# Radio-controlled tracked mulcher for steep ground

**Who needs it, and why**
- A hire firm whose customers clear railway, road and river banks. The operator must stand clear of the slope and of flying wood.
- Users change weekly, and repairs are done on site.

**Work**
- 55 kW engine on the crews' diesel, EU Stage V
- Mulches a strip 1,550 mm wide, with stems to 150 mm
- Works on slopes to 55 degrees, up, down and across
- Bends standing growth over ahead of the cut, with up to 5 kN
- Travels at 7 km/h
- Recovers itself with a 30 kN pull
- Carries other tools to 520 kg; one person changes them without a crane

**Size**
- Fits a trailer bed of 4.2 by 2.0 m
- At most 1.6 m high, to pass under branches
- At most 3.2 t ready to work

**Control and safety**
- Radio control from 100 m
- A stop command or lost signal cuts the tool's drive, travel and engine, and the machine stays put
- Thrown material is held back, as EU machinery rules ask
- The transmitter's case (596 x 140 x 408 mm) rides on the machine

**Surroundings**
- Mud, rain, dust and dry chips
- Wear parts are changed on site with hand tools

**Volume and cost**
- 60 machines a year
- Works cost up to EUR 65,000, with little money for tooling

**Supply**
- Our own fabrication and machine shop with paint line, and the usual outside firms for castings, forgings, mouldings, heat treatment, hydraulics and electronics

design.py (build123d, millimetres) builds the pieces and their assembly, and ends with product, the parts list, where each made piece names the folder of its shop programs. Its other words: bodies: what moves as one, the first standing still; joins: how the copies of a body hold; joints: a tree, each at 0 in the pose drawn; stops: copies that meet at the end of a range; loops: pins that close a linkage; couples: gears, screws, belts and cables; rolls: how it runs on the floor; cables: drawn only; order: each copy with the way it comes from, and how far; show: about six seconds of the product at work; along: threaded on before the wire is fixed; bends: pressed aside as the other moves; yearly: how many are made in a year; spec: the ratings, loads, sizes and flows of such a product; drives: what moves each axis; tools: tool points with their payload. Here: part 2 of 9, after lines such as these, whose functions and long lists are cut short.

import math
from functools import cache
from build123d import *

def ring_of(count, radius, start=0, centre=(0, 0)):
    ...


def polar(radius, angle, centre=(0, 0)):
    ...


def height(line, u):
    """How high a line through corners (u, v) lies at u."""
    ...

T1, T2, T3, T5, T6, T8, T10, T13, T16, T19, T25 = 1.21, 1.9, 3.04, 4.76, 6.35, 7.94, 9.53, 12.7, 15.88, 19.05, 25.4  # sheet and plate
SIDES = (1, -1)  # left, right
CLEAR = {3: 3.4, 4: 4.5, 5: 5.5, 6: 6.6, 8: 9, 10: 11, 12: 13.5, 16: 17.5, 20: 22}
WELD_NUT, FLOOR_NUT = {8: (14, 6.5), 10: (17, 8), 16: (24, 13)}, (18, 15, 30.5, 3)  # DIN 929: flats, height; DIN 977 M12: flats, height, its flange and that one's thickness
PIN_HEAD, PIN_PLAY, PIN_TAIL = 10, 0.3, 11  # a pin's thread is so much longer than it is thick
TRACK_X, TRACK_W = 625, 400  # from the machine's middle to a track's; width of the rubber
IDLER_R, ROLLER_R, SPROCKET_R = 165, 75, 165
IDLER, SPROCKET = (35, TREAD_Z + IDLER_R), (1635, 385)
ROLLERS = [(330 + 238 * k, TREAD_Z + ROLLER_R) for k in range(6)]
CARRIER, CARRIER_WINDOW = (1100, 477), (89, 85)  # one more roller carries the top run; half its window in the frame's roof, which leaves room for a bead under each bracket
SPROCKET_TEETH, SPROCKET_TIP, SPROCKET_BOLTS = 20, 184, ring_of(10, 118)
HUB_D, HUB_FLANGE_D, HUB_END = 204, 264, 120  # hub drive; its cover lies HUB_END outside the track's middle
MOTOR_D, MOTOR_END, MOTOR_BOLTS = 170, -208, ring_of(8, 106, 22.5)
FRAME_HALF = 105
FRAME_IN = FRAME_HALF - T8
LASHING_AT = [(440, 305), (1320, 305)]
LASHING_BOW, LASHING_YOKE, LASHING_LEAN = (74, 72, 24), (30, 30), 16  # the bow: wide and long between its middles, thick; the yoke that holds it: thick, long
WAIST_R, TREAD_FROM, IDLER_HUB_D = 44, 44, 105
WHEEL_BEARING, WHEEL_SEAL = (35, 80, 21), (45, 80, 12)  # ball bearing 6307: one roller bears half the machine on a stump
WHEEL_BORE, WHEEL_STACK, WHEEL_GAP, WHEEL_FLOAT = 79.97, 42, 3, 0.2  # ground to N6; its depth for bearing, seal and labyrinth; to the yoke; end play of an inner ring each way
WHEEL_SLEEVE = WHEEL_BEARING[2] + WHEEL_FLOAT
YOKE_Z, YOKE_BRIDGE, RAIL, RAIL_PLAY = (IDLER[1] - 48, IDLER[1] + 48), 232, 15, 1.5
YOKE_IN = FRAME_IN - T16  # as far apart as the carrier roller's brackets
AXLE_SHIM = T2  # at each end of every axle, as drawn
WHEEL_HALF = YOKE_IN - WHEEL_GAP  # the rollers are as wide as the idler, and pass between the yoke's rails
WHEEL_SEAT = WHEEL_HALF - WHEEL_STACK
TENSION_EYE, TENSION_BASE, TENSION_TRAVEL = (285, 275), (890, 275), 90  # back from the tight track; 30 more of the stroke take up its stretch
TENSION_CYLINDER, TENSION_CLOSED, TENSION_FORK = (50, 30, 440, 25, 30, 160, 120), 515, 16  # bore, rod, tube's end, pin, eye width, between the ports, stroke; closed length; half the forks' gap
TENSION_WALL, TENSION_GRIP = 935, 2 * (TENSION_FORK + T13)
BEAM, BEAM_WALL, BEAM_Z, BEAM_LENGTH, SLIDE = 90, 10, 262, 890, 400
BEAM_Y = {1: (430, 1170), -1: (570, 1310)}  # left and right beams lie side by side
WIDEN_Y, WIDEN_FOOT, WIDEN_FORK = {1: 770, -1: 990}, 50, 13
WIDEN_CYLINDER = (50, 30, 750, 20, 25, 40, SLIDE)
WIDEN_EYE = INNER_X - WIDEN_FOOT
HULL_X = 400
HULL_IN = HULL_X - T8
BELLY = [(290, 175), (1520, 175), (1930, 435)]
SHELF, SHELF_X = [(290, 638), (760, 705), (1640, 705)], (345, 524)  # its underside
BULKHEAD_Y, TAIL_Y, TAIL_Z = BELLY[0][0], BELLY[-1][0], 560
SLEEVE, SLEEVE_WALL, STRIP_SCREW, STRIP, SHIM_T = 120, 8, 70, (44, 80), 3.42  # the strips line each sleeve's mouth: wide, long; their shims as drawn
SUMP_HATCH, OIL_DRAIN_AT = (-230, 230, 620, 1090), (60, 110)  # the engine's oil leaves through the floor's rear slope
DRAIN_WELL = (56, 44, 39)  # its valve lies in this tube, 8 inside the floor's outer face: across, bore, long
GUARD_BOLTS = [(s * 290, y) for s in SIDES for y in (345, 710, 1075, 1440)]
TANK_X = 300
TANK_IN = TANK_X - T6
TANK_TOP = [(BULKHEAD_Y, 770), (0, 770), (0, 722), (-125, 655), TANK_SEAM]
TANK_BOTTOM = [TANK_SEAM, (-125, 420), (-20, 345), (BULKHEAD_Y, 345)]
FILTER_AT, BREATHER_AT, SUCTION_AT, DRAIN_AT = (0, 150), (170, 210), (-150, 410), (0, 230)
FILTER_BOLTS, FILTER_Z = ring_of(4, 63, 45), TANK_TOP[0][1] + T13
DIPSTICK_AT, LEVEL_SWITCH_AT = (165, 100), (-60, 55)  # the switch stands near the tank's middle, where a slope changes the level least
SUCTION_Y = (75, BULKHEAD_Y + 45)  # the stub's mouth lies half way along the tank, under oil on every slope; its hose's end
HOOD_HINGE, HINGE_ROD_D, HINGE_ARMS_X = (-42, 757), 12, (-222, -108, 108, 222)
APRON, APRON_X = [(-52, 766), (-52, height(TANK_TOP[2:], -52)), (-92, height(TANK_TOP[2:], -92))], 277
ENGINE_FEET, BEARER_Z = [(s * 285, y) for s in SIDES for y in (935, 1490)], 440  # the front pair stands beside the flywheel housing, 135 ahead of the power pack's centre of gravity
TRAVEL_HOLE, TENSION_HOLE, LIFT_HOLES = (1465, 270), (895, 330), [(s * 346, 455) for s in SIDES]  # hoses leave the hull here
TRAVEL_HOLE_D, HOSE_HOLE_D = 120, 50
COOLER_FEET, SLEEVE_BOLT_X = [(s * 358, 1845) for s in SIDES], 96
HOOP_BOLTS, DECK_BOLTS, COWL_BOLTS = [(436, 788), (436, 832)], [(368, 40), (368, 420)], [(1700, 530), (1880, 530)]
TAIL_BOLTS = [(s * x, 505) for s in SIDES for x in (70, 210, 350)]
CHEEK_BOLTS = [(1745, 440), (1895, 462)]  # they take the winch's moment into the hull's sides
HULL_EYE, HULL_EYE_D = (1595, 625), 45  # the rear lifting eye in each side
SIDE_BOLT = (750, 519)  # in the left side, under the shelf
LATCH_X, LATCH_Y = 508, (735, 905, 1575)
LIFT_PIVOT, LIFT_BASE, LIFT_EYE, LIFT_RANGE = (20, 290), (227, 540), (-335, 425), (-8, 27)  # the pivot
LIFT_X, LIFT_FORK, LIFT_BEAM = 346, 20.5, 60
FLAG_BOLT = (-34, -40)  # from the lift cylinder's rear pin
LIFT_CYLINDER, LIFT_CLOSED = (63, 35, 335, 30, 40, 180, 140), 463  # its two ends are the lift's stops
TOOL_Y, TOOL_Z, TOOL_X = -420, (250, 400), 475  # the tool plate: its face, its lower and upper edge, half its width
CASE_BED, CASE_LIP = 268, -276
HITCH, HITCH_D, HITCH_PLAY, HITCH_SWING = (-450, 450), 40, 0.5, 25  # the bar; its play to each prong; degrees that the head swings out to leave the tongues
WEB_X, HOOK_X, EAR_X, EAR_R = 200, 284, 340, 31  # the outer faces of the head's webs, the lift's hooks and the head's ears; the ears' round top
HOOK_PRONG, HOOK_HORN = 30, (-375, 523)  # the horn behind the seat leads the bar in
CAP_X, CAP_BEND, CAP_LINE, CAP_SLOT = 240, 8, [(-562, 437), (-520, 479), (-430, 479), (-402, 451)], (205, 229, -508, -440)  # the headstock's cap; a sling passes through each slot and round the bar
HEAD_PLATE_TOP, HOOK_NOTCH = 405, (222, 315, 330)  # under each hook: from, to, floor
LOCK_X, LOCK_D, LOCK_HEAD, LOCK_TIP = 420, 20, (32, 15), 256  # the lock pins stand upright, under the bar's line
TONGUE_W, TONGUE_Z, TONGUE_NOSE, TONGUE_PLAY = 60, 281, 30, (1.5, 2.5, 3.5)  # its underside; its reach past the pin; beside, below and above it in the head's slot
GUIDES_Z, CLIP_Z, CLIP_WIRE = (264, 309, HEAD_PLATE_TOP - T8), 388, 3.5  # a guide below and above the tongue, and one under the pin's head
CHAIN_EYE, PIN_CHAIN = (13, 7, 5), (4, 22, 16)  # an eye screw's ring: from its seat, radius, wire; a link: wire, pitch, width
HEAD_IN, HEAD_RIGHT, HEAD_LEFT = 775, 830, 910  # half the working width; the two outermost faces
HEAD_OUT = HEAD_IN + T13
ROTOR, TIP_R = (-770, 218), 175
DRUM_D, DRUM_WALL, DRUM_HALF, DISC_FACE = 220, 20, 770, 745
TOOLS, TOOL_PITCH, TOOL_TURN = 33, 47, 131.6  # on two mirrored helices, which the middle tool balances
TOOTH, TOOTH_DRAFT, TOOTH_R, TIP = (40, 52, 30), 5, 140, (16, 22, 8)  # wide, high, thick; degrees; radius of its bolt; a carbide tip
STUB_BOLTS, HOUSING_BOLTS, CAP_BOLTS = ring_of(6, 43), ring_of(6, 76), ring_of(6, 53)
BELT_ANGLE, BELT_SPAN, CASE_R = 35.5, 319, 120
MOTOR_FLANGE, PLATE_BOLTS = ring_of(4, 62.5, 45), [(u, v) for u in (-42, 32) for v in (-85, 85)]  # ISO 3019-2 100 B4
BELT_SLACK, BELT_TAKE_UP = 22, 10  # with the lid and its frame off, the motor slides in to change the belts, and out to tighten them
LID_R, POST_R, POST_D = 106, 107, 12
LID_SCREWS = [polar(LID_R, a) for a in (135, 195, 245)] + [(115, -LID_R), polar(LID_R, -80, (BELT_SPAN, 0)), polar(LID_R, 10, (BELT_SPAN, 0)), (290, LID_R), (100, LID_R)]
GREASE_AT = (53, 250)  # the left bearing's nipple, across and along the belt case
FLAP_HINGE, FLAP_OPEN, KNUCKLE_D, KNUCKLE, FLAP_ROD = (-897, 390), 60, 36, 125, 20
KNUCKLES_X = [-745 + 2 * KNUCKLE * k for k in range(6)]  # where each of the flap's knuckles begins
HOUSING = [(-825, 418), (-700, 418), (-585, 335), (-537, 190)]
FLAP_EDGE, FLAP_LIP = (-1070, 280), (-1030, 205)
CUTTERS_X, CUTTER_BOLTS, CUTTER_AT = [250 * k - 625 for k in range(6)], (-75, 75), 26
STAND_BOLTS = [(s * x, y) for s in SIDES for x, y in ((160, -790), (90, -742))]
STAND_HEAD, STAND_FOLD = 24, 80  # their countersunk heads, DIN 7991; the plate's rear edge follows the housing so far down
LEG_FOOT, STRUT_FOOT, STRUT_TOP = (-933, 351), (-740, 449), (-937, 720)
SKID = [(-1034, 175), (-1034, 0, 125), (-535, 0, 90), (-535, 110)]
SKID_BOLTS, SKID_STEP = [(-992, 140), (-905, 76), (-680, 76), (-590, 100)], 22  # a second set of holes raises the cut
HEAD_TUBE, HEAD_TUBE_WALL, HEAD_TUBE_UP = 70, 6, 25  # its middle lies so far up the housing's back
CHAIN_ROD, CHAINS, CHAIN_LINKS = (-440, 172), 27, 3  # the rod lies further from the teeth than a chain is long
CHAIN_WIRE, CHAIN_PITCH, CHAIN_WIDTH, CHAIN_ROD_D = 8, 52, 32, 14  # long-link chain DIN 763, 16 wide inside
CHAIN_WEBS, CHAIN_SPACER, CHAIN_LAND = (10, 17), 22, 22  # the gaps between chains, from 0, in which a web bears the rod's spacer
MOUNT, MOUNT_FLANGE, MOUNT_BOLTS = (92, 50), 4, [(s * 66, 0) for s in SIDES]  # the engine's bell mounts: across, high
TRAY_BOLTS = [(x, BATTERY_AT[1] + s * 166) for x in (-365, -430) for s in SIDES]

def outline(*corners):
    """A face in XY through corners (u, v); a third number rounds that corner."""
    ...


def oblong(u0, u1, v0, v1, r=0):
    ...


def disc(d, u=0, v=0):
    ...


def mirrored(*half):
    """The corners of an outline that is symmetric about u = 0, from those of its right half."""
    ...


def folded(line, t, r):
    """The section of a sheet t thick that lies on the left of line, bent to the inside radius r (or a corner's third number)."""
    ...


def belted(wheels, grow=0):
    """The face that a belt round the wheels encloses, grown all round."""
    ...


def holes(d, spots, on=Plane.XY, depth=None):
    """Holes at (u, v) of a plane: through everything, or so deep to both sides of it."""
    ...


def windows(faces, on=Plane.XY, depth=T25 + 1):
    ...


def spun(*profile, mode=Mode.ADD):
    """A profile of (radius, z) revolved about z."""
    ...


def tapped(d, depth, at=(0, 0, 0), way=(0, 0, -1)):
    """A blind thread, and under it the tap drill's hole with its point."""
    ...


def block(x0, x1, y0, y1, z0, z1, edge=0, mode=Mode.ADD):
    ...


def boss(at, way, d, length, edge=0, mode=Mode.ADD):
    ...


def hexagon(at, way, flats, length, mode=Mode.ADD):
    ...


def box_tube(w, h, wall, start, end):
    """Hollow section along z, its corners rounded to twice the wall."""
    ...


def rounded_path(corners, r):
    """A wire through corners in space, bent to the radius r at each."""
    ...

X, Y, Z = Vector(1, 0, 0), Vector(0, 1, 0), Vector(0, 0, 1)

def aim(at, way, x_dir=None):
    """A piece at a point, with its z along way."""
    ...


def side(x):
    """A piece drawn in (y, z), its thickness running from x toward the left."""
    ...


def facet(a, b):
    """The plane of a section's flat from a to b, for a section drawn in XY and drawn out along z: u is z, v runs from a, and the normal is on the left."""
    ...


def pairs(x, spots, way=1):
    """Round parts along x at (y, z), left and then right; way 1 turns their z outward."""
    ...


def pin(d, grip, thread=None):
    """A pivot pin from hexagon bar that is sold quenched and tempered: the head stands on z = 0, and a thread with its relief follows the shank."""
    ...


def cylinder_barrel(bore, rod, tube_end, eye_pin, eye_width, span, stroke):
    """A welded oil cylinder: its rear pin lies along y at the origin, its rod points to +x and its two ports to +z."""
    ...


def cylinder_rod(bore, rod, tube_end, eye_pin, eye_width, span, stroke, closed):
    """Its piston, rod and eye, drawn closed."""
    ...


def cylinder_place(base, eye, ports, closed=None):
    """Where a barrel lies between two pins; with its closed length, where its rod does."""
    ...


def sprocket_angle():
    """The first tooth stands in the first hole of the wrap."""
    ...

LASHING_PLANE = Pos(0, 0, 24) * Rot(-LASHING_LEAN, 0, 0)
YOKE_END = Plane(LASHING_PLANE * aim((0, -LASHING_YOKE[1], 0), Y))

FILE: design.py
def lashing_bow(d):
    """The closed line of a lashing eye, so thick, in the plane in which it hangs."""
    wide, long, _ = LASHING_BOW
    path = outline((-wide / 2, 0, 24), (wide / 2, 0, 24), (wide / 2, -long, wide / 2 - 1), (-wide / 2, -long, wide / 2 - 1)).outer_wire()
    return Solid.sweep(Plane(path @ 0, z_dir=path % 0) * disc(d), path).moved(LASHING_PLANE)


@cache
def make_lashing_swivel():
    with BuildPart() as swivel:  # a forged yoke on a swivelling bolt
        add(lashing_bow(LASHING_YOKE[0]))
        split(bisect_by=YOKE_END, keep=Keep.TOP)
        spun((0, -28), (8, -28), (8, 0), (28, 0), (28, 6), (21, 9), (21, 40), (18, 43), (0, 43))
        hexagon((0, 0, 43), Z, 24, 10)
    return swivel.part


@cache
def make_lashing_ring():
    with BuildPart() as ring:  # its two ends are pinned in the yoke
        add(lashing_bow(LASHING_BOW[2]))
        split(bisect_by=YOKE_END, keep=Keep.BOTTOM)
    return ring.part


LASHINGS = [aim((s * (TRACK_X + FRAME_HALF), y, z), X * s, Y * s) for s in SIDES for y, z in LASHING_AT]


def wheel_seats():
    """The two ground bores: diameter, from, to."""
    return [(WHEEL_BORE, *sorted((s * WHEEL_SEAT, s * WHEEL_HALF))) for s in SIDES]


def wheel_bore():
    """Seats for two sealed bearings 6307 and their cassette seals"""
    r = WHEEL_BORE / 2
    side_ = [(33, WHEEL_SEAT), (r, WHEEL_SEAT), (r, WHEEL_HALF - 1), (41, WHEEL_HALF)]
    spun((0, -WHEEL_HALF), *[(r, -z) for r, z in side_[::-1]], *side_, (0, WHEEL_HALF), mode=Mode.SUBTRACT)


def wheel_axle(wall):
    """The inner rings stand still under their load, so they slide on seats g6, and each finds its own place along them."""
    shoulder, r = WHEEL_SEAT - WHEEL_FLOAT, WHEEL_BEARING[0] / 2 - 0.01
    ends = [(22, shoulder), (r, shoulder), (r, wall - 1), (16.5, wall), (0, wall)]
    spun(*[(r, -z) for r, z in ends[::-1]], *ends)
    for s in SIDES:
        tapped(16, 28, Z * (s * wall), Z * -s)


def wheel_sleeve(wall):
    """It carries the seal, and its collar closes the wheel's bore to a labyrinth that is packed with grease; retaining compound keeps water from passing under it."""
    r, rim, collar, face, end = WHEEL_SEAL[0] / 2, WHEEL_SEAL[1] / 2 - 0.5, WHEEL_SEAL[2] + 1.3, WHEEL_STACK - WHEEL_SLEEVE, wall - WHEEL_SEAT - WHEEL_SLEEVE
    groove = [(rim, collar + 2), (rim - 2, collar + 2), (rim - 2, collar + 5.5), (rim, collar + 5.5)]
    spun((17.55, 0), (r - 0.5, 0), (r, 0.5), (r, collar), (rim, collar), *groove, (rim, face), (r, face), (r, end), (17.55, end))


@cache
def make_roller_sleeve():
    with BuildPart() as sleeve:
        wheel_sleeve(FRAME_IN - AXLE_SHIM)
    return sleeve.part


@cache
def make_idler_sleeve():
    with BuildPart() as sleeve:
        wheel_sleeve(YOKE_IN - AXLE_SHIM)
    return sleeve.part


@cache
def make_track_roller():
    half = [(WAIST_R, TREAD_FROM), (ROLLER_R, TREAD_FROM), (ROLLER_R, WHEEL_HALF - 3), (ROLLER_R - 3, WHEEL_HALF), (0, WHEEL_HALF)]
    with BuildPart() as roller:  # its treads straddle the guide horns
        spun(*[(r, -z) for r, z in half[::-1]], *half)
        wheel_bore()
    return roller.part


@cache
def make_roller_axle():
    with BuildPart() as axle:
        wheel_axle(FRAME_IN - AXLE_SHIM)
    return axle.part


@cache
def make_axle_shim():
    with BuildPart() as shim:  # cut in several thicknesses and picked to fill the gap that welding leaves; it is slid in by its tab once the wheel is in
        extrude(belted([(0, 0, WHEEL_SEAL[0] / 2), (22, 0, 6)]), AXLE_SHIM)
        holes(CLEAR[16], [(0, 0)])
    return shim.part


ROLLER_HUBS = [Pos(s * TRACK_X, y, z) * side(0) for s in SIDES for y, z in ROLLERS]
IDLER_HUBS = [Pos(s * TRACK_X, *IDLER) * side(0) for s in SIDES]
CARRIER_HUBS = [Pos(s * TRACK_X, *CARRIER) * side(0) for s in SIDES]


def both_ends(hubs, z):
    return [hub * aim(Z * (s * z), Z * s) for hub in hubs for s in SIDES]


def in_wheels(z):
    """At both ends of every roller and idler, so far outward of the bearing's seat."""
    return both_ends(ROLLER_HUBS + IDLER_HUBS + CARRIER_HUBS, WHEEL_SEAT + z)


def axle_shims(hubs, wall, tab):
    return [hub * Pos(0, 0, z) * Rot(0, 0, tab) for hub in hubs for z in (wall - AXLE_SHIM, -wall)]


@cache
def make_idler_hub():
    r = IDLER_HUB_D / 2
    with BuildPart() as hub:
        spun((0, -WHEEL_HALF), (r - 1, -WHEEL_HALF), (r, 1 - WHEEL_HALF), (r, WHEEL_HALF - 1), (r - 1, WHEEL_HALF), (0, WHEEL_HALF))
        wheel_bore()
    return hub.part


@cache
def make_idler_disc():
    with BuildPart() as idler:  # runs on the cores, between the horns
        extrude(disc(2 * IDLER_R - 0.4), T25)
        holes(IDLER_HUB_D + 0.3, [(0, 0)])
        holes(56, ring_of(6, 100))
    return idler.part


@cache
def make_idler_axle():
    with BuildPart() as axle:  # the carrier roller's too
        wheel_axle(YOKE_IN - AXLE_SHIM)
    return axle.part


@cache
def make_yoke_arm():
    half = (YOKE_Z[1] - YOKE_Z[0]) / 2
    with BuildPart() as arm:
        extrude(oblong(-35, 220, -half, half, 8), -T13)
        CounterSinkHole(CLEAR[16] / 2, 17, counter_sink_angle=90)
    return arm.part


@cache
def make_yoke_bridge():
    top = YOKE_Z[1]
    with BuildPart() as bridge:  # it passes over the first roller, and narrows between the upper rails
        extrude(outline(*mirrored((YOKE_IN, 222), (YOKE_IN, top - 3), (YOKE_IN - 8, top), (YOKE_IN - 20, 305))), T25)
    return bridge.part


@cache
def make_yoke_lug():
    foot = YOKE_BRIDGE - TENSION_EYE[0]
    with BuildPart() as lug:
        extrude(outline((foot, -35), (28, -28, 25), (28, 26, 25), (foot, 26)), T13)
        holes(25 + PIN_PLAY, [(0, 0)])
    return lug.part


@cache
def make_tension_pin():
    with BuildPart() as part:
        pin(25, TENSION_GRIP)
    return part.part


@cache
def make_tension_barrel():
    with BuildPart() as barrel:
        cylinder_barrel(*TENSION_CYLINDER)
    return barrel.part


@cache
def make_tension_rod():
    with BuildPart() as rod:
        cylinder_rod(*TENSION_CYLINDER, TENSION_CLOSED)
    return rod.part


TENSIONERS = [cylinder_place((s * TRACK_X, *TENSION_BASE), (s * TRACK_X, *TENSION_EYE), Z) for s in SIDES]


@cache
def make_travel_motor():
    """The fixed part of the hub drive: z runs outward from the track's middle"""
    seat = -FRAME_IN
    with BuildPart() as motor:
        spun((0, MOTOR_END + 45), (MOTOR_D / 2 - 5, MOTOR_END + 45), (MOTOR_D / 2, MOTOR_END + 50), (MOTOR_D / 2, seat), (124, seat), (124, seat + 24), (70, seat + 24), (70, 60), (0, 60))
        block(-62, 62, -50, 50, MOTOR_END, MOTOR_END + 46, 5)  # port and brake valve block
        holes(16, MOTOR_BOLTS, Plane.XY.offset(seat + 12), 12)
    return motor.part


@cache
def make_travel_hub():
    back, r = 24.5 - FRAME_IN, HUB_D / 2
    with BuildPart() as hub:
        spun((70.1, back), (r, back), (r, -T25 / 2 - 22), (HUB_FLANGE_D / 2, -T25 / 2 - 22), (HUB_FLANGE_D / 2, -T25 / 2), (r, -T25 / 2), (r, HUB_END - 14), (r - 4, HUB_END - 12), (r - 4, HUB_END - 4), (r - 8, HUB_END), (0, HUB_END), (0, 60.2), (70.1, 60.2))
        holes(12, SPROCKET_BOLTS, Plane.XY.offset(-T25 / 2 - 11), 11)
        holes(20, ring_of(6, 62), Plane.XY.offset(HUB_END), 6)  # the cover's screws and oil plugs
    return hub.part


@cache
def make_sprocket():
    step, root = 360 / SPROCKET_TEETH, SPROCKET_R - 0.1
    tooth = [(root, -4.6, 4), (SPROCKET_TIP, -2, 4), (SPROCKET_TIP, 2, 4), (root, 4.6, 4)]
    with BuildPart() as sprocket:
        extrude(outline(*[(*polar(r, k * step + a), edge) for k in range(SPROCKET_TEETH) for r, a, edge in tooth]), T25)
        holes(HUB_D + 0.4, [(0, 0)])
        holes(CLEAR[12], SPROCKET_BOLTS)
    return sprocket.part


MOTORS = [aim((s * TRACK_X, *SPROCKET), X * s, Y) for s in SIDES]
HUBS = [aim((s * TRACK_X, *SPROCKET), X * s, (0, *polar(1, sprocket_angle()))) for s in SIDES]


# ==== Hull
SLEEVES = [(y, BEAM_Z) for s in SIDES for y in BEAM_Y[s]]


def strip_screws(s):
    return [spot for y in BEAM_Y[s] for spot in ring_of(4, STRIP_SCREW, 0, (y, BEAM_Z))]


def hull_side(s):
    y, z = LIFT_BASE
    extrude(outline((-30, 240, 35), (-30, 335, 30), (y - 30, z + 42, 35), (BULKHEAD_Y, z + 42), SHELF[0], (*SHELF[1], 10), SHELF[2], (1660, TAIL_Z, 30), (TAIL_Y, TAIL_Z), BELLY[2], (*BELLY[1], 24), (150, BELLY[0][1], 60)), T8)
    windows([Pos(at) * oblong(-SLEEVE / 2 - 0.2, SLEEVE / 2 + 0.2, -SLEEVE / 2 - 0.2, SLEEVE / 2 + 0.2, 2 * SLEEVE_WALL) for at in SLEEVES] + [Pos(WIDEN_Y[s], BEAM_Z) * oblong(-45, 45, -35, 35, 20)])
    holes(30 + PIN_PLAY, [LIFT_PIVOT, LIFT_BASE])
    holes(TRAVEL_HOLE_D, [TRAVEL_HOLE])
    holes(HOSE_HOLE_D, [TENSION_HOLE])
    holes(HULL_EYE_D, [HULL_EYE])
    holes(8, strip_screws(s))
    holes(8, [*COWL_BOLTS, (y + FLAG_BOLT[0], z + FLAG_BOLT[1])])
    holes(CLEAR[16], CHEEK_BOLTS)


@cache
def make_left_hull_side():
    with BuildPart() as plate:
        hull_side(1)
        holes(8, [SIDE_BOLT])
    return plate.part


@cache
def make_right_hull_side():
    with BuildPart() as plate:
        hull_side(-1)
    return plate.part


@cache
def make_floor_weld_nut():
    flats, high, flange, thick = FLOOR_NUT
    with BuildPart() as nut:
        boss((0, 0, 0), Z, flange, thick)
        hexagon((0, 0, 0), Z, flats, high)
        Hole(6)
    return nut.part


@cache
def make_hull_floor():
    x0, x1, y0, y1 = SUMP_HATCH
    on = Plane(origin=(0, BELLY[0][1], 0), x_dir=Z, z_dir=Y)
    with BuildPart() as floor:
        extrude(folded(BELLY, T8, 16), HULL_IN, both=True)
        windows([oblong(x0, x1, y0, y1, 40)], on)
        holes(CLEAR[12], GUARD_BOLTS, on, T10)
        holes(DRAIN_WELL[1], [OIL_DRAIN_AT], facet(*BELLY[1:]), T10)
    return floor.part


@cache
def make_bulkhead():
    top = SHELF[0][1] - 1
    with BuildPart() as wall:  # also the oil tank's back
        extrude(outline(*mirrored((HULL_IN, BELLY[0][1] + T8), (HULL_IN, top), (TANK_X, top), (TANK_X, TANK_TOP[0][1]))), T8)
        holes(HOSE_HOLE_D, LIFT_HOLES)
        holes(42.4, [SUCTION_AT])
    return wall.part


@cache
def make_suction_stub():
    with BuildPart() as stub:
        extrude(disc(42).cut(disc(34)), SUCTION_Y[1] - SUCTION_Y[0])
    return stub.part


@cache
def make_tail_deck():
    line = [(TAIL_Y, BELLY[2][1] + 12), (TAIL_Y, TAIL_Z), (1720, TAIL_Z)]
    with BuildPart() as deck:
        extrude(folded(line, T8, 12), HULL_IN, both=True)
        holes(CLEAR[10], TAIL_BOLTS, Plane(origin=(TAIL_Y, 0, 0), x_dir=Z, z_dir=-X), T10)
        holes(CLEAR[8], COOLER_FEET, Plane(origin=(0, TAIL_Z, 0), x_dir=Z, z_dir=Y), T10)
    return deck.part


@cache
def make_sleeve():
    with BuildPart() as sleeve:
        box_tube(SLEEVE, SLEEVE, SLEEVE_WALL, 4 - HULL_X, HULL_X - 4)
    return sleeve.part


@cache
def make_sleeve_pad():
    with BuildPart() as pad:  # the fuel tank stands on these
        extrude(oblong(SLEEVE_BOLT_X - 22, HULL_IN - 12, -25, 25, 6), T13)
        holes(10, [(SLEEVE_BOLT_X, 0)])
    return pad.part


def shelf(s):
    slope, flat = facet(*SHELF[:2]), Plane(origin=(0, SHELF[1][1], 0), x_dir=Z, z_dir=Y)
    extrude(Pos(0, 0, min(s * x for x in SHELF_X)) * folded(SHELF, T6, 10), SHELF_X[1] - SHELF_X[0])
    windows([outline((s * 480, -1), (s * 530, -1), (s * 530, 70))], slope)
    holes(CLEAR[10], [(s * x, v) for x, v in DECK_BOLTS], slope, T8)
    holes(CLEAR[16], [(s * x, y) for x, y in HOOP_BOLTS], flat, T8)
    holes(6, [(s * LATCH_X, LATCH_Y[0] - SHELF[0][0])], slope, T8)
    holes(6, [(s * LATCH_X, y) for y in LATCH_Y[1:]], flat, T8)
    if s < 0:
        holes(8, TRAY_BOLTS, flat, T8)


@cache
def make_left_shelf():
    with BuildPart() as part:
        shelf(1)
    return part.part


@cache
def make_right_shelf():
    with BuildPart() as part:
        shelf(-1)
    return part.part


@cache
def make_tank_side():
    y, z = HOOD_HINGE
    with BuildPart() as plate:
        extrude(outline(TANK_TOP[0], (y - 13, z + 13, 13), (y - 13, height(TANK_TOP[2:], y - 13)), TANK_TOP[3], (*TANK_BOTTOM[1], 12), (-30, 352), (-30, 240, 40), (BULKHEAD_Y, 240)), T6)
        holes(30 + PIN_PLAY, [LIFT_PIVOT])
        holes(HINGE_ROD_D + 0.3, [HOOD_HINGE])
    return plate.part


@cache
def make_tank_top():
    on = Plane(origin=(0, TANK_TOP[0][1], 0), x_dir=Z, z_dir=Y)
    with BuildPart() as top:
        extrude(folded(TANK_TOP, T5, 9), TANK_IN, both=True)
        holes(90, [FILTER_AT], on, T6)
        holes(24, [BREATHER_AT, DIPSTICK_AT, LEVEL_SWITCH_AT], on, T6)
    return top.part


@cache
def make_tank_bottom():
    with BuildPart() as bottom:
        extrude(folded(TANK_BOTTOM, T5, 9), TANK_IN, both=True)
        holes(24, [DRAIN_AT], Plane(origin=(0, TANK_BOTTOM[-1][1], 0), x_dir=Z, z_dir=Y), T6)
    return bottom.part


@cache
def make_apron():
    reach = math.dist(*APRON[1:])
    with BuildPart() as apron:
        extrude(folded(APRON[::-1], T3, 6), APRON_X, both=True)
        windows([oblong(x - 7, x + 7, -10, 38, 5) for x in HINGE_ARMS_X], Plane(origin=(*APRON[0], 0), x_dir=Z, z_dir=X), T5)
        windows([outline((s * 65, -9), (s * 105, 20, 20), (s * 250, 0.5, 30), (s * (APRON_X + 2), 16), (s * (APRON_X + 2), -9)) for s in SIDES], facet(APRON[2], APRON[1]), T5)
    return apron.part


@cache
def make_case_tray():
    back = TANK_BOTTOM[0][0] - T5
    with BuildPart() as tray:  # the transmitter's case rides in it
        extrude(folded([(back, 480), (back, CASE_BED), (CASE_LIP, CASE_BED), (CASE_LIP, CASE_BED + 40)], T5, 6), 280, both=True)
        holes(30, [(x, -205) for x in (-200, 0, 200)], Plane(origin=(0, CASE_BED, 0), x_dir=Z, z_dir=Y), T6)
    return tray.part


@cache
def make_tank_boss():
    with BuildPart() as ring:  # M20 x 1.5 for the breather, the drain plug, the sump's drain valve, the dipstick and the two level probes
        extrude(disc(44), T13)
        holes(20, [(0, 0)])
    return ring.part


@cache
def make_drain_well():
    d, inside, length = DRAIN_WELL
    with BuildPart() as well:
        extrude(disc(d).cut(disc(inside)), length)
    return well.part


@cache
def make_filter_boss():
    with BuildPart() as ring:  # the tank's top closes its threads from below
        extrude(disc(156), T13)
        holes(90, [(0, 0)])
        holes(8, FILTER_BOLTS)
    return ring.part


@cache
def make_drain_plug():
    with BuildPart() as plug:
        spun((0, -14), (10, -14), (10, 0), (12.5, 0), (12.5, 4), (0, 4))
        hexagon((0, 0, 4), -Z, 10, 7.5, Mode.SUBTRACT)
    return plug.part


@cache
def make_hinge_lug():
    z = HOOD_HINGE[1]
    with BuildPart() as lug:  # bears the hood's rod beside each arm
        extrude(outline((0, TANK_TOP[2][1] + 12), (0, z + 3), (APRON[0][0], z + 12, 9), (APRON[0][0], z - 14, 9)), T5)
        holes(HINGE_ROD_D + 0.3, [HOOD_HINGE])
    return lug.part


@cache
def make_hoop_seat():
    (x, y0), (_, y1) = HOOP_BOLTS
    with BuildPart() as seat:  # under the shelf
        extrude(outline((HULL_X, y0 - 20), (x + 79, y0 - 20, 10), (x + 79, y1 + 20, 10), (HULL_X, y1 + 20)), T19)
        holes(16, HOOP_BOLTS)
    return seat.part


@cache
def make_widening_pad():
    with BuildPart() as pad:  # spreads the cylinder's force over the hull's side
        extrude(oblong(-60, 60, -79, 79, 12), T13)
    return pad.part


@cache
def make_pivot_boss():
    with BuildPart() as ring:
        extrude(disc(72), T13)
        holes(30 + PIN_PLAY, [(0, 0)])
    return ring.part


@cache
def make_cylinder_pad():
    with BuildPart() as pad:  # it bears the inner end of the lift cylinder's pin
        extrude(outline((-36, -36, 30), (BULKHEAD_Y - LIFT_BASE[0], -36, 6), (BULKHEAD_Y - LIFT_BASE[0], 36, 6), (-36, 36, 30)), T25)
        holes(30 + PIN_PLAY, [(0, 0)])
    return pad.part


@cache
def make_cylinder_spacer():
    with BuildPart() as spacer:
        extrude(disc(70), T25)
        holes(30 + PIN_PLAY, [(0, 0)])
    return spacer.part


@cache
def make_engine_bearer():
    reach = HULL_IN - ENGINE_FEET[0][0]
    with BuildPart() as bearer:
        extrude(outline((reach, -60), (reach, 60), (-86, 48, 20), (-86, -48, 20)), T13)
        holes(10, MOUNT_BOLTS)
    return bearer.part


@cache
def make_bearer_gusset():
    with BuildPart() as gusset:
        extrude(outline((0, 0), (-110, 0), (-110, -15), (-15, -80), (0, -80)), T10)
    return gusset.part


WIDEN_BASE, FORK_GRIP = HULL_IN - T13 - WIDEN_FOOT, 2 * (WIDEN_FORK + T10)
SHELF_UNDER = Plane(side(0) * facet(*SHELF[:2]).location)
DRAIN_PLACE = aim((*DRAIN_AT, TANK_BOTTOM[-1][1]), -Z)
WELL_PLACE = side(0) * facet(*BELLY[1:]).location * Pos(*OIL_DRAIN_AT, T8)
OIL_DRAIN_PLACE = WELL_PLACE * aim((0, 0, DRAIN_WELL[2] - T13), -Z)
LIFT_PIVOTS = pairs(HULL_X, [LIFT_PIVOT]) + pairs(TANK_IN, [LIFT_PIVOT], -1)


@cache
def make_belly_guard():
    with BuildPart() as guard:
        extrude(oblong(-330, 330, 305, 1480, 30), T6)
        holes(CLEAR[12], GUARD_BOLTS)
    return guard.part


def liner(under_it, t):
    """An angle that is hooked over a sleeve's mouth, on a layer so thick."""
    wall, (wide, long) = SLEEVE / 2 - SLEEVE_WALL - under_it, STRIP
    extrude(folded([(wall, -long), (wall, under_it), (STRIP_SCREW + 11, under_it)], t, 4 + under_it), wide / 2, both=True)
    holes(CLEAR[8], [(0, STRIP_SCREW)], Plane(origin=(0, under_it, 0), x_dir=Z, z_dir=Y), T6)


@cache
def make_wear_strip():
    with BuildPart() as strip:
        liner(SHIM_T, T3)
    return strip.part

@cache
def make_wear_shim():
    with BuildPart() as shim:  # its thickness is picked to suit the tubes and leave 0.5 of play, and it is changed as the strip wears
        liner(0, SHIM_T)
    return shim.part


@cache
def make_oil_drain():
    with BuildPart() as valve:  # a hose's tail inside, a cap outside
        spun((0, -50), (7, -50), (7, -22), (10, -22), (10, 0), (11, 0), (11, 12), (14, 12), (14, 26, 3), (0, 26))
        hexagon((0, 0, 0), Z, 27, 8)
    return valve.part


STRIPS = [aim((s * HULL_X, y, BEAM_Z), X * s, Y) * Rot(0, 0, a) for s in SIDES for y in BEAM_Y[s] for a in (0, 90, 180, 270)]


@cache
def make_widening_barrel():
    with BuildPart() as barrel:
        cylinder_barrel(*WIDEN_CYLINDER)
    return barrel.part


@cache
def make_widening_rod():
    with BuildPart() as rod:
        cylinder_rod(*WIDEN_CYLINDER, WIDEN_BASE + WIDEN_EYE)
    return rod.part


@cache
def make_fork_pin():
    with BuildPart() as part:
        pin(20, FORK_GRIP)
    return part.part


WIDENERS = [cylinder_place((-s * WIDEN_BASE, WIDEN_Y[s], BEAM_Z), (s * WIDEN_EYE, WIDEN_Y[s], BEAM_Z), Y * s) for s in SIDES]


def upright(x, way, out=0):
    return [aim((s * x, WIDEN_Y[s], BEAM_Z + way * (FORK_GRIP / 2 + out)), Z * way) for s in SIDES]


# ==== Lift
ARM_IN, ARM_OUT = LIFT_X - LIFT_FORK - T10, LIFT_X + LIFT_FORK + T10
PIVOT_TUBE = HULL_IN - TANK_X - 2
BUSH_SEATS = [(34, 0, 31), (34, PIVOT_TUBE - 31, PIVOT_TUBE)]  # bored to H7 in line, after welding: diameter, from, to
PIVOT_GRIP, BASE_GRIP = HULL_X - TANK_IN + 2 * T13, HULL_X - TANK_X - 1


@cache
def make_lift_arm():
    (y, z), (v, w) = LIFT_PIVOT, LIFT_EYE
    with BuildPart() as arm:
        extrude(outline((y + 42, z - 42, 40), (y + 42, z + 42, 40), (v + 45, w - 25, 60), (v + 30, w + 40, 30), (v - 35, w + 40, 30), (TOOL_Y + T19, TOOL_Z[1] - 5), (TOOL_Y + T19, TOOL_Z[0] + 5)), T10)
        holes(56.3, [LIFT_PIVOT])
        holes(30 + PIN_PLAY, [LIFT_EYE])
        windows([outline((-315, 285, 8), (-150, 285, 8), (-315, 358, 8))])
    return arm.part


@cache
def make_pivot_tube():
    with BuildPart() as tube:  # takes two wrapped bushes 30 x 34 x 30
        (d, _, near), (_, far, end) = BUSH_SEATS
        spun((18, 0), (27, 0), (28, 1), (28, end - 1), (27, end), (18, end), (d / 2, end - 1), (d / 2, far), (15.8, far), (15.8, near), (d / 2, near), (d / 2, 1))
    return tube.part


@cache
def make_lift_beam():
    with BuildPart() as beam:
        box_tube(LIFT_BEAM, LIFT_BEAM, 6, -ARM_IN, ARM_IN)
    return beam.part


@cache
def make_lift_tube():
    with BuildPart() as tube:
        extrude(disc(50).cut(disc(38)), ARM_IN, both=True)
    return tube.part


def tongue_slots(beside, below, above):
    return [oblong(s * LOCK_X - TONGUE_W / 2 - beside, s * LOCK_X + TONGUE_W / 2 + beside, TONGUE_Z - below, TONGUE_Z + T19 + above) for s in SIDES]


@cache
def make_tool_plate():
    with BuildPart() as plate:
        extrude(oblong(-TOOL_X, TOOL_X, *TOOL_Z, 20), T19)
        windows([oblong(-150, 150, 335, 375, 20), *tongue_slots(0.2, 0.2, 0.2)])
    return plate.part


@cache
def make_hitch_hook():
    (y, z), (v, w), r = HITCH, HOOK_HORN, HITCH_D / 2 + HITCH_PLAY
    floor, front, rear, beam = z - HITCH_D / 2, y - r - HOOK_PRONG, y + r + HOOK_PRONG, LIFT_PIVOT[1] + LIFT_BEAM / 2
    seat = [(y + r, z + 34, 30), (y + r, floor, r), (y - r, floor, r), (y - r, z + 8, 15), (y - r - 12, z + 20, 6), (front, z + 16, 8), (front, floor - 10, 30)]
    toe, sole = TOOL_Y - T13, HOOK_NOTCH[2] + 0.3
    heel = [(toe, TOOL_Z[1] - 25, 15), (toe, sole, 3), (TOOL_Y - 0.3, sole)]  # it stands in the head plate's notch, and keeps the head from riding up
    saddle = [(TOOL_Y - 0.3, TOOL_Z[1]), (TOOL_Y + T19, TOOL_Z[1]), (TOOL_Y + T19, beam)]  # it straddles the tool plate and stands on the beam
    with BuildPart() as hook:
        extrude(outline(*seat, *heel, *saddle, (TOOL_Y + T19 + 46, beam), (rear, z - 5, 60), (rear, z + 34, 30), (v + 6, w - 5, 5), (v - 5, w + 6, 5)), T19)
    return hook.part


@cache
def make_hitch_tongue():
    half, back, nose = TONGUE_W / 2, TOOL_Y + T19 - HITCH[0], TONGUE_NOSE
    with BuildPart() as tongue:  # its shoulders bear on the tool plate's back, and its tapered nose centres the head
        extrude(outline(*mirrored((half + 10, back + 20, 4), (half + 10, back), (half, back), (half, 4, 20), (half - 14, -nose, 10))), T19)
        holes(LOCK_D + 1, [(0, 0)])
    return tongue.part


@cache
def make_pivot_pin():
    with BuildPart() as part:
        pin(30, PIVOT_GRIP)
    return part.part


@cache
def make_lift_base_pin():
    with BuildPart() as part:  # of bright bar; its full shank lies in the hull's side and in the pad
        boss((0, 0, -BASE_GRIP), Z, 30, BASE_GRIP + T6 + 5, 1)
    return part.part


@cache
def make_pin_flag():
    with BuildPart() as flag:  # keeps the pin from turning and from walking out
        extrude(belted([(0, 0, 27), (math.hypot(*FLAG_BOLT), 0, 13)]), T6)
        holes(30.2, [(0, 0)])
        holes(CLEAR[8], [(math.hypot(*FLAG_BOLT), 0)])
    return flag.part


FLAGS = [aim((s * HULL_X, *LIFT_BASE), X * s, (0, *FLAG_BOLT)) for s in SIDES]
EYE_NIPPLE = aim((0, 0, -LIFT_CYLINDER[3]), -Z)


@cache
def make_lift_eye_pin():
    with BuildPart() as part:
        pin(30, ARM_OUT - ARM_IN)
    return part.part


@cache
def make_lift_barrel():
    with BuildPart() as barrel:
        boss((60, 0, 0), X, LIFT_CYLINDER[0] + 14, 8, 1.9)  # the base's weld
        cylinder_barrel(*LIFT_CYLINDER)
        boss(EYE_NIPPLE.position, Z, 6, 20, mode=Mode.SUBTRACT)
    return barrel.part


@cache
def make_lift_rod():
    with BuildPart() as rod:
        cylinder_rod(*LIFT_CYLINDER, LIFT_CLOSED)
    return rod.part


LIFTERS = [cylinder_place((s * LIFT_X, *LIFT_BASE), (s * LIFT_X, *LIFT_EYE), -Z) for s in SIDES]


# ==== Head: housing
def from_hinge(toward, t):
    """Where the outer face of a sheet t thick starts, if its middle points at the hinge's axis and its edge meets the knuckles."""
    run = Vector(*toward) - Vector(*FLAP_HINGE)
    way = run.normalized().rotate(Axis.Z, -math.copysign(math.degrees(math.asin(t / 2 / run.length)), run.X))
    start = Vector(*FLAP_HINGE) + way * KNUCKLE_D / 2 + Z.cross(way) * math.copysign(t / 2, run.X)
    return start.X, start.Y


HOUSING_LINE, FLAP_LINE = [from_hinge(HOUSING[0], T8), *HOUSING], [from_hinge(FLAP_EDGE, T6), FLAP_EDGE, FLAP_LIP]
HOUSING_FRONT, FLAP_FACE = facet(*HOUSING_LINE[:2]), facet(FLAP_EDGE, FLAP_LINE[0])
BELT_FRAME = Pos(ROTOR) * Rot(0, 0, BELT_ANGLE)  # u runs from the rotor to the motor
CUTTER_SPOTS = [(x + u, CUTTER_AT) for x in CUTTERS_X for u in CUTTER_BOLTS]
BACK_LEAN = math.degrees(math.atan2(HOUSING[3][0] - HOUSING[2][0], HOUSING[2][1] - HOUSING[3][1]))
TUBE_FRAME = Pos(HOUSING[3]) * Rot(0, 0, BACK_LEAN) * Pos(HEAD_TUBE / 2, HEAD_TUBE_UP)


def on_belt(u, v, *rest):
    return (*tuple((BELT_FRAME * Pos(u, v)).position)[:2], *rest)


@cache
def make_head_housing():
    with BuildPart() as housing:
        extrude(folded(HOUSING_LINE[::-1], T8, 20), HEAD_IN, both=True)
        windows([oblong(x - 1, x + KNUCKLE + 1, -5, 2) for x in KNUCKLES_X], HOUSING_FRONT, T10)
        holes(CLEAR[12], CUTTER_SPOTS, HOUSING_FRONT, T10)
        with Locations(*[aim((y, HOUSING[0][1] - T8, x), -Y) for x, y in STAND_BOLTS]):
            CounterSinkHole(CLEAR[12] / 2, STAND_HEAD / 2 + 0.2, T10, 90)  # flush, so that nothing stands over the teeth
    return housing.part


def head_side(inner_face, back):
    (y, z), ear = STRUT_FOOT, CHAIN_ROD[0] + 24
    extrude(outline((-1022, 130, 40), (-1022, 340, 30), (-938, 428, 30), (y - 50, 428, 30), (y - 18, z + 27, 20), (y + 22, z + 27, 20), *back, (ear, 202, 20), (ear, 145, 20), (-550, 125, 10), (-552, 75, 30), (-592, 35, 30), (-965, 35, 50)), T13)
    holes(118, [ROTOR])
    holes(12, [(u, v - step) for u, v in SKID_BOLTS for step in (0, SKID_STEP)])
    holes(CLEAR[12], [STRUT_FOOT, *[(ROTOR[0] + u, ROTOR[1] + v) for u, v in HOUSING_BOLTS]])
    with Locations(aim((*LEG_FOOT, inner_face), Z if inner_face else -Z)):
        CounterSinkHole(CLEAR[12] / 2, 13.6, counter_sink_angle=90)  # flush, so that the flap passes
    holes(CHAIN_ROD_D + 0.5, [CHAIN_ROD])
    holes(FLAP_ROD + PIN_PLAY, [FLAP_HINGE])


@cache
def make_right_head_side():
    with BuildPart() as plate:
        head_side(T13, [(-695, 440, 20), (-640, 462, 35), (-595, 415, 35), (-556, 280, 40), (-488, 276, 20)])
        holes(38, [(-645, 420)])  # lifting eye
    return plate.part


@cache
def make_left_head_side():
    end = BELT_SPAN + CASE_R
    with BuildPart() as plate:
        head_side(0, [(-685, 455, 30), on_belt(265, CASE_R + 3, 30), on_belt(end + 1, CASE_R + 3, 100), on_belt(end + 1, -CASE_R - 3, 100), on_belt(255, -CASE_R - 3, 15)])
        windows([BELT_FRAME * oblong(BELT_SPAN - BELT_SLACK - 44, BELT_SPAN + BELT_TAKE_UP + 44, -44, 44, 44)])  # the motor slides in it
        holes(12, [on_belt(BELT_SPAN + u, v) for u, v in PLATE_BOLTS])
    return plate.part


def knuckle(length):
    extrude(disc(KNUCKLE_D).cut(disc(FLAP_ROD + 1)), length)


@cache
def make_housing_knuckle():
    with BuildPart() as tube:
        knuckle(KNUCKLE - 2)
    return tube.part


@cache
def make_short_knuckle():
    with BuildPart() as tube:
        knuckle(HEAD_IN + KNUCKLES_X[0] - 1)
    return tube.part


@cache
def make_long_knuckle():
    with BuildPart() as tube:
        knuckle(HEAD_IN - KNUCKLES_X[-1] - KNUCKLE - 1)
    return tube.part


@cache
def make_head_tube():
    with BuildPart() as tube:  # takes the side plates' twist to the webs, and stops the chains when they swing forward
        box_tube(HEAD_TUBE, HEAD_TUBE, HEAD_TUBE_WALL, -HEAD_IN, HEAD_IN)
    return tube.part


def on_tube(u, v, r=0):
    return (*tuple((TUBE_FRAME * Pos(u, v)).position)[:2], r)


def web_foot(down):
    """Where a web or an ear stands on the housing and saddles its tube, so far down the tube's back."""
    half = HEAD_TUBE / 2
    return [(-620, height(HOUSING[1:3], -620)), (*HOUSING[2], 20 + T8), on_tube(-half, half), on_tube(half, half, 2 * HEAD_TUBE_WALL), on_tube(half, half - down)]


HEAD_PLATE_Y = TOOL_Y - T13
WEB_BACK = [(HEAD_PLATE_Y, TOOL_Z[0] - 2), (HEAD_PLATE_Y, HEAD_PLATE_TOP + 5, 10)]


@cache
def make_head_web():
    (y, z), land = CHAIN_ROD, CHAIN_LAND
    ear = [(y - land, z - land, 20), (y + land, z - land, 20), (y + land, z + 30, 20)]  # bears the chains' rod
    top = [(*CAP_LINE[3], 0), (*CAP_LINE[2], CAP_BEND), (*CAP_LINE[1], CAP_BEND), (*CAP_LINE[0], 0)]
    with BuildPart() as web:
        extrude(outline(*web_foot(HEAD_TUBE - 10), *ear, *WEB_BACK, *top), T13)
        holes(CHAIN_SPACER + 0.2, [CHAIN_ROD])
        holes(HITCH_D + 0.4, [HITCH])
        holes(56, [(-500, 360)])
    return web.part


@cache
def make_hitch_ear():
    (y, z), r = HITCH, EAR_R
    with BuildPart() as ear:
        extrude(outline(*web_foot(25), *WEB_BACK, (y + r, z - 18, 20), (y + r, z + r, r), (y - 18, z + r, r), (y - 42, z + 12, 30), (y - 115, z - 8, 30)), T13)
        holes(HITCH_D + 0.4, [HITCH])
    return ear.part


@cache
def make_hitch_bar():
    with BuildPart() as bar:
        cross_rod(HITCH_D, EAR_X, 8)
    return bar.part


@cache
def make_hitch_cap():
    near, far, front, rear = CAP_SLOT
    with BuildPart() as cap:
        extrude(folded(CAP_LINE, T6, CAP_BEND), CAP_X, both=True)
        windows([oblong(*sorted((s * near, s * far)), front, rear, (far - near) / 2) for s in SIDES], Plane(origin=(0, CAP_LINE[1][1], 0), x_dir=Z, z_dir=Y), T8)
    return cap.part


@cache
def make_pin_guide():
    half, back = TONGUE_W / 2, HEAD_PLATE_Y - HITCH[0]
    with BuildPart() as guide:
        extrude(outline(*mirrored((half, back), (half - 6, -24, 18))), T8)
        holes(LOCK_D + 0.5, [(0, 0)])
    return guide.part


@cache
def make_lock_pin():
    r, (head, high), low = LOCK_D / 2, LOCK_HEAD, LOCK_TIP - HEAD_PLATE_TOP
    with BuildPart() as part:  # of bar that is sold quenched and tempered; its head lies on the upper guide, and a cotter under that one keeps it down
        spun((0, low), (r - 2, low), (r, low + 4), (r, 0), (head / 2, 0), (head / 2, high), (0, high))
        tapped(8, 16, (0, 0, high))
        holes(CLIP_WIRE + 0.5, [(0, CLIP_Z - HEAD_PLATE_TOP)], Plane.YZ)
    return part.part


@cache
def make_spring_cotter():
    hug = (LOCK_D + CLIP_WIRE) / 2 / math.sin(math.radians(60))
    waist = hug - 14 * math.tan(math.radians(30))
    path = rounded_path([(-24, 0, 0), (44, 0, 0), (44, -22, 0), (27, -22, 0), (14, -waist, 0), (0, -hug, 0), (-14, -waist, 0), (-26, -hug, 0)], 5)
    with BuildPart() as cotter:
        sweep(Plane(path @ 0, z_dir=path % 0) * disc(CLIP_WIRE), path)
    return cotter.part


@cache
def make_eye_screw():
    high, r, wire = CHAIN_EYE
    with BuildPart() as screw:
        spun((0, -12), (4, -12), (4, 0), (8, 0), (8, 3), (4, 6), (0, 6))
        with Locations(aim((0, 0, high), Y)):
            Torus(r, wire / 2)
    return screw.part


@cache
def make_pin_chain():
    wire, pitch, wide = PIN_CHAIN
    r = (wide - wire) / 2
    path = oblong(-r, r, -(pitch + wire) / 2, (pitch + wire) / 2, r).outer_wire()
    link = Solid.sweep(Plane(path @ 0, z_dir=path % 0) * disc(wire), path)
    with BuildPart() as chain:  # long enough to lift the pin out of the tongue; its links are drawn as one
        add([link.moved(Rot(0, 0, 90) * Pos(0, k * (pitch + 0.5), 0) * Rot(0, 0 if k else 90, 0)) for k in (-1, 0, 1)])
    return chain.part


def pin_chain_place(s):
    """It hangs in its two eyes."""
    high, r, wire = CHAIN_EYE
    a, b = Vector(s * (EAR_X + high), *HITCH), Vector(s * LOCK_X, HITCH[0], HEAD_PLATE_TOP + LOCK_HEAD[1] + high)
    way = (b - a).normalized()
    up, play, spare = way.cross(Y) * s, r - (wire + PIN_CHAIN[0]) / 2 - 0.03, 1.5 * PIN_CHAIN[1] + PIN_CHAIN[0] / 2 + 0.5 - (b - a).length / 2
    return aim((a + b) / 2 - up * math.sqrt(play**2 - spare**2), up, way)


LOCKS = [aim((s * LOCK_X, HITCH[0], 0), Z, X) for s in SIDES]


@cache
def make_chain_lug():
    (y, z), half, land = CHAIN_ROD, HEAD_TUBE / 2, CHAIN_LAND
    saddle = [on_tube(-20, -half), on_tube(half, -half, 2 * HEAD_TUBE_WALL), on_tube(half, 15)]
    with BuildPart() as lug:  # it reaches below the rod, and its ramp rides over a log first
        extrude(outline(*saddle, (y + land, z + land, 20), (y + land, z - land, 20), (y - 14, z - land, 20)), T8 / 2, both=True)
        holes(CHAIN_SPACER + 0.2, [CHAIN_ROD])
    return lug.part


@cache
def make_head_plate():
    near, far, floor = HOOK_NOTCH
    with BuildPart() as plate:
        extrude(outline(*mirrored((TOOL_X, TOOL_Z[0], 15), (TOOL_X, HEAD_PLATE_TOP, 15), (far, HEAD_PLATE_TOP, 5), (far, floor, 15), (near, floor, 15), (near, HEAD_PLATE_TOP, 10))), T13)
        windows([oblong(-130, 130, 290, 370, 30), *tongue_slots(*TONGUE_PLAY)])
    return plate.part


def case_corners(inset):
    """The belt case, along the belt: round about both pulleys, with a corner above the rotor."""
    r = CASE_R - inset
    corner = (-r * math.tan(math.radians(45 - BELT_ANGLE / 2)), r)
    return [corner, (BELT_SPAN + r, r, r), (BELT_SPAN + r, -r, r), (-r * math.tan(math.radians(45 + BELT_ANGLE / 2)), -r, r)]


@cache
def make_belt_case_upper():
    corner, r = case_corners(0)[0], CASE_R
    with BuildPart() as wall:
        extrude(folded([(BELT_SPAN - 40, -r), (BELT_SPAN + r, -r), (BELT_SPAN + r, r), corner], T5, r - T5), HEAD_LEFT - HEAD_OUT)
        holes(20.5, [GREASE_AT], Plane(origin=(0, r, 0), x_dir=Z, z_dir=Y), T6)
    return wall.part


@cache
def make_belt_case_lower():
    corner, _, _, low = case_corners(0)
    start = Vector(*corner) + (Vector(*low[:2]) - Vector(*corner)).normalized() * 4
    with BuildPart() as wall:
        extrude(folded([(start.X, start.Y), low[:2], (BELT_SPAN - 40, -CASE_R)], T5, CASE_R - T5), HEAD_LEFT - HEAD_OUT)
    return wall.part


POSTS = [case_corners(CASE_R - POST_R)[0], (145, -POST_R), polar(POST_R, -35, (BELT_SPAN, 0)), (145, POST_R)]  # clear of the belts' way over the rotor's pulley
FRAME_X = HEAD_LEFT - T3 - T8


@cache
def make_lid_frame():
    with BuildPart() as frame:  # it comes off its posts, so that a belt passes between pulley and case
        with BuildSketch():
            add(outline(*case_corners(T5 + 0.2)))
            add(outline(*case_corners(T5 + 12)), mode=Mode.SUBTRACT)
            with Locations(*LID_SCREWS):
                Circle(8.5)
            with Locations(*POSTS):
                Circle(8)
        extrude(amount=T8)
        holes(8, LID_SCREWS)
        with Locations(*[(u, v, T8) for u, v in POSTS]):
            CounterSinkHole(CLEAR[6] / 2, 6.8, counter_sink_angle=90)
    return frame.part


@cache
def make_frame_post():
    length = FRAME_X - HEAD_OUT
    with BuildPart() as post:
        boss((0, 0, 0), Z, POST_D, length, 0.5)
        tapped(6, 14, (0, 0, length))
    return post.part


@cache
def make_grease_cup():
    with BuildPart() as cup:
        spun((3, 0), (10, 0), (10, T5), (20, T5), (20, 34), (17, 34), (17, 12), (3, 12))
    return cup.part


def flat_between(corners, outside):
    """A flat plate through corners in space, its thickness toward outside: its outline, and its place."""
    a, b, c = (Vector(p) for p in corners[:3])
    normal = (b - a).cross(c - a)
    plane = Plane(origin=a, x_dir=b - a, z_dir=normal * math.copysign(1, normal.dot(Vector(outside))))
    return outline(*[tuple(plane.to_local_coords(Vector(p)))[:2] for p in corners]), plane


CASE_CORNER = on_belt(*case_corners(0)[0])
DEFLECTOR = [(HEAD_OUT, -1012, 290), (850, *CASE_CORNER), (HEAD_OUT, *on_belt(55, CASE_R)), (850, CASE_CORNER[0], ROTOR[1]), (HEAD_OUT, -1012, 225)]
DEFLECTOR_TOP, DEFLECTOR_FRONT = DEFLECTOR[:3], [*DEFLECTOR[:2], *DEFLECTOR[3:]]


@cache
def make_deflector_top():
    with BuildPart() as plate:
        extrude(flat_between(DEFLECTOR_TOP, Z)[0], T5)
    return plate.part


@cache
def make_deflector_front():
    with BuildPart() as plate:
        extrude(flat_between(DEFLECTOR_FRONT, X)[0], T5)
    return plate.part


GUARD_LINE = [(-892, 225), (-892, 160), (-830, 100), (-735, 100), (-648, 175), (-590, 225), (-735, 402), (-892, 288)]


@cache
def make_bearing_guard_lower():
    with BuildPart() as guard:
        extrude(folded(GUARD_LINE[:5], T6, 20), HEAD_RIGHT - HEAD_OUT)
    return guard.part


@cache
def make_bearing_guard_upper():
    with BuildPart() as guard:
        extrude(folded(GUARD_LINE[4:] + GUARD_LINE[:1], T6, 20), HEAD_RIGHT - HEAD_OUT)
    return guard.part


@cache
def make_tension_stop():
    with BuildPart() as stop:
        extrude(oblong(-16, 16, -22, T13, 3), T10)
        holes(CLEAR[6], [(0, -T13 / 2)])
    return stop.part


def on_case(x):
    return side(x) * BELT_FRAME


MOTOR_END_PLACE = on_case(HEAD_IN) * aim((BELT_SPAN + CASE_R + 1, 0, 0), X, Y)
GREASE_PLACE = on_case(HEAD_OUT) * aim((GREASE_AT[1], CASE_R - T5, GREASE_AT[0]), Y)


@cache
def make_belt_lid():
    with BuildPart() as lid:
        extrude(outline(*case_corners(T5 + 0.6)), T3)
        holes(CLEAR[8], LID_SCREWS)
    return lid.part


@cache
def make_counter_cutter():
    with BuildPart() as cutter:
        extrude(oblong(-120, 120, -20, 22, 3), T13)
        holes(12, [(u, 0) for u in CUTTER_BOLTS])
    return cutter.part


SKID_W = 60
SKID_RIBS = [(SKID[0][0] + T10, 164, 0), (*polar(125, 225, (SKID[1][0] + T10 + 125, T10 + 125)), 45), (-850, T10, 90), (-725, T10, 90), (*polar(90, -45, (SKID[2][0] - T10 - 90, T10 + 90)), 135)]


@cache
def make_skid_runner():
    with BuildPart() as runner:
        extrude(folded(SKID, T10, 0), SKID_W)
    return runner.part


@cache
def make_skid_plate():
    front, rear = SKID[0][0] + T10, SKID[-1][0] - T10
    with BuildPart() as plate:
        extrude(outline((front, 168), (front, T10, SKID[1][2]), (rear, T10, SKID[2][2]), (rear, 122), (-610, 122, 15), (-660, 95, 30), (-915, 95, 30), (-975, 168, 15)), T8)
        holes(CLEAR[12], SKID_BOLTS)
    return plate.part


@cache
def make_skid_rib():
    with BuildPart() as rib:
        extrude(outline((0, 0.1), (33, 0.1), (33, 8), (8, 55), (0, 55)), T8)
    return rib.part


def cross_rod(d, half, thread):
    extrude(disc(d), half, both=True)
    for s in SIDES:
        tapped(thread, 2.5 * thread, Z * (s * half), Z * -s)


CHAIN_SLOT = CHAIN_WIRE + 2
CHAIN_GAP = (2 * HEAD_IN - CHAINS * CHAIN_SLOT) / (CHAINS + 1)  # a spacer on each side of every chain
CHAINS_X = [(k - (CHAINS - 1) / 2) * (CHAIN_GAP + CHAIN_SLOT) for k in range(CHAINS)]
SPACERS_X = [-HEAD_IN, *[x + CHAIN_SLOT / 2 for x in CHAINS_X]]


@cache
def make_chain_rod():
    with BuildPart() as rod:  # of bar that is sold quenched and tempered; no span holds more than one chain
        cross_rod(CHAIN_ROD_D, HEAD_OUT, 8)
    return rod.part


@cache
def make_chain_spacer():
    with BuildPart() as spacer:
        extrude(disc(CHAIN_SPACER).cut(disc(CHAIN_ROD_D + 1)), CHAIN_GAP)
    return spacer.part


@cache
def make_chain():
    inside = CHAIN_WIDTH / 2 - CHAIN_WIRE
    r, top = inside + CHAIN_WIRE / 2, CHAIN_ROD_D / 2 + 0.02 + CHAIN_WIRE / 2
    path = oblong(-r, r, top - CHAIN_PITCH - CHAIN_WIRE, top, r).outer_wire()
    link = Solid.sweep(Plane(path @ 0, z_dir=path % 0) * disc(CHAIN_WIRE), path)
    with BuildPart() as chain:  # it hangs from the rod, its links drawn as one
        add([link.moved(Pos(0, -k * (CHAIN_PITCH + 0.6), 0) * Rot(0, 90 * k, 0)) for k in range(CHAIN_LINKS)])
    return chain.part


# ==== Head: rotor and belt drive
DRUM_R = DRUM_D / 2
ROTOR_PLACE = Pos(0, *ROTOR) * side(0)
TOOL_PLACES = [ROTOR_PLACE * Pos(0, 0, (k - TOOLS // 2) * TOOL_PITCH) * Rot(0, 0, (abs(k - TOOLS // 2) or (TOOLS + 1) / 4) * TOOL_TURN) for k in range(TOOLS)]  # a tool stands on +y and cuts toward +x
TOOTH_PLACE = aim((-TOOTH[2], TOOTH_R, 0), X, -Z)
HOLDER_BACK = TOOTH[2] + 40


@cache
def make_rotor_drum():
    with BuildPart() as drum:  # balanced with its tools on, after welding
        extrude(disc(DRUM_D).cut(disc(DRUM_D - 2 * DRUM_WALL)), DRUM_HALF, both=True)
    return drum.part
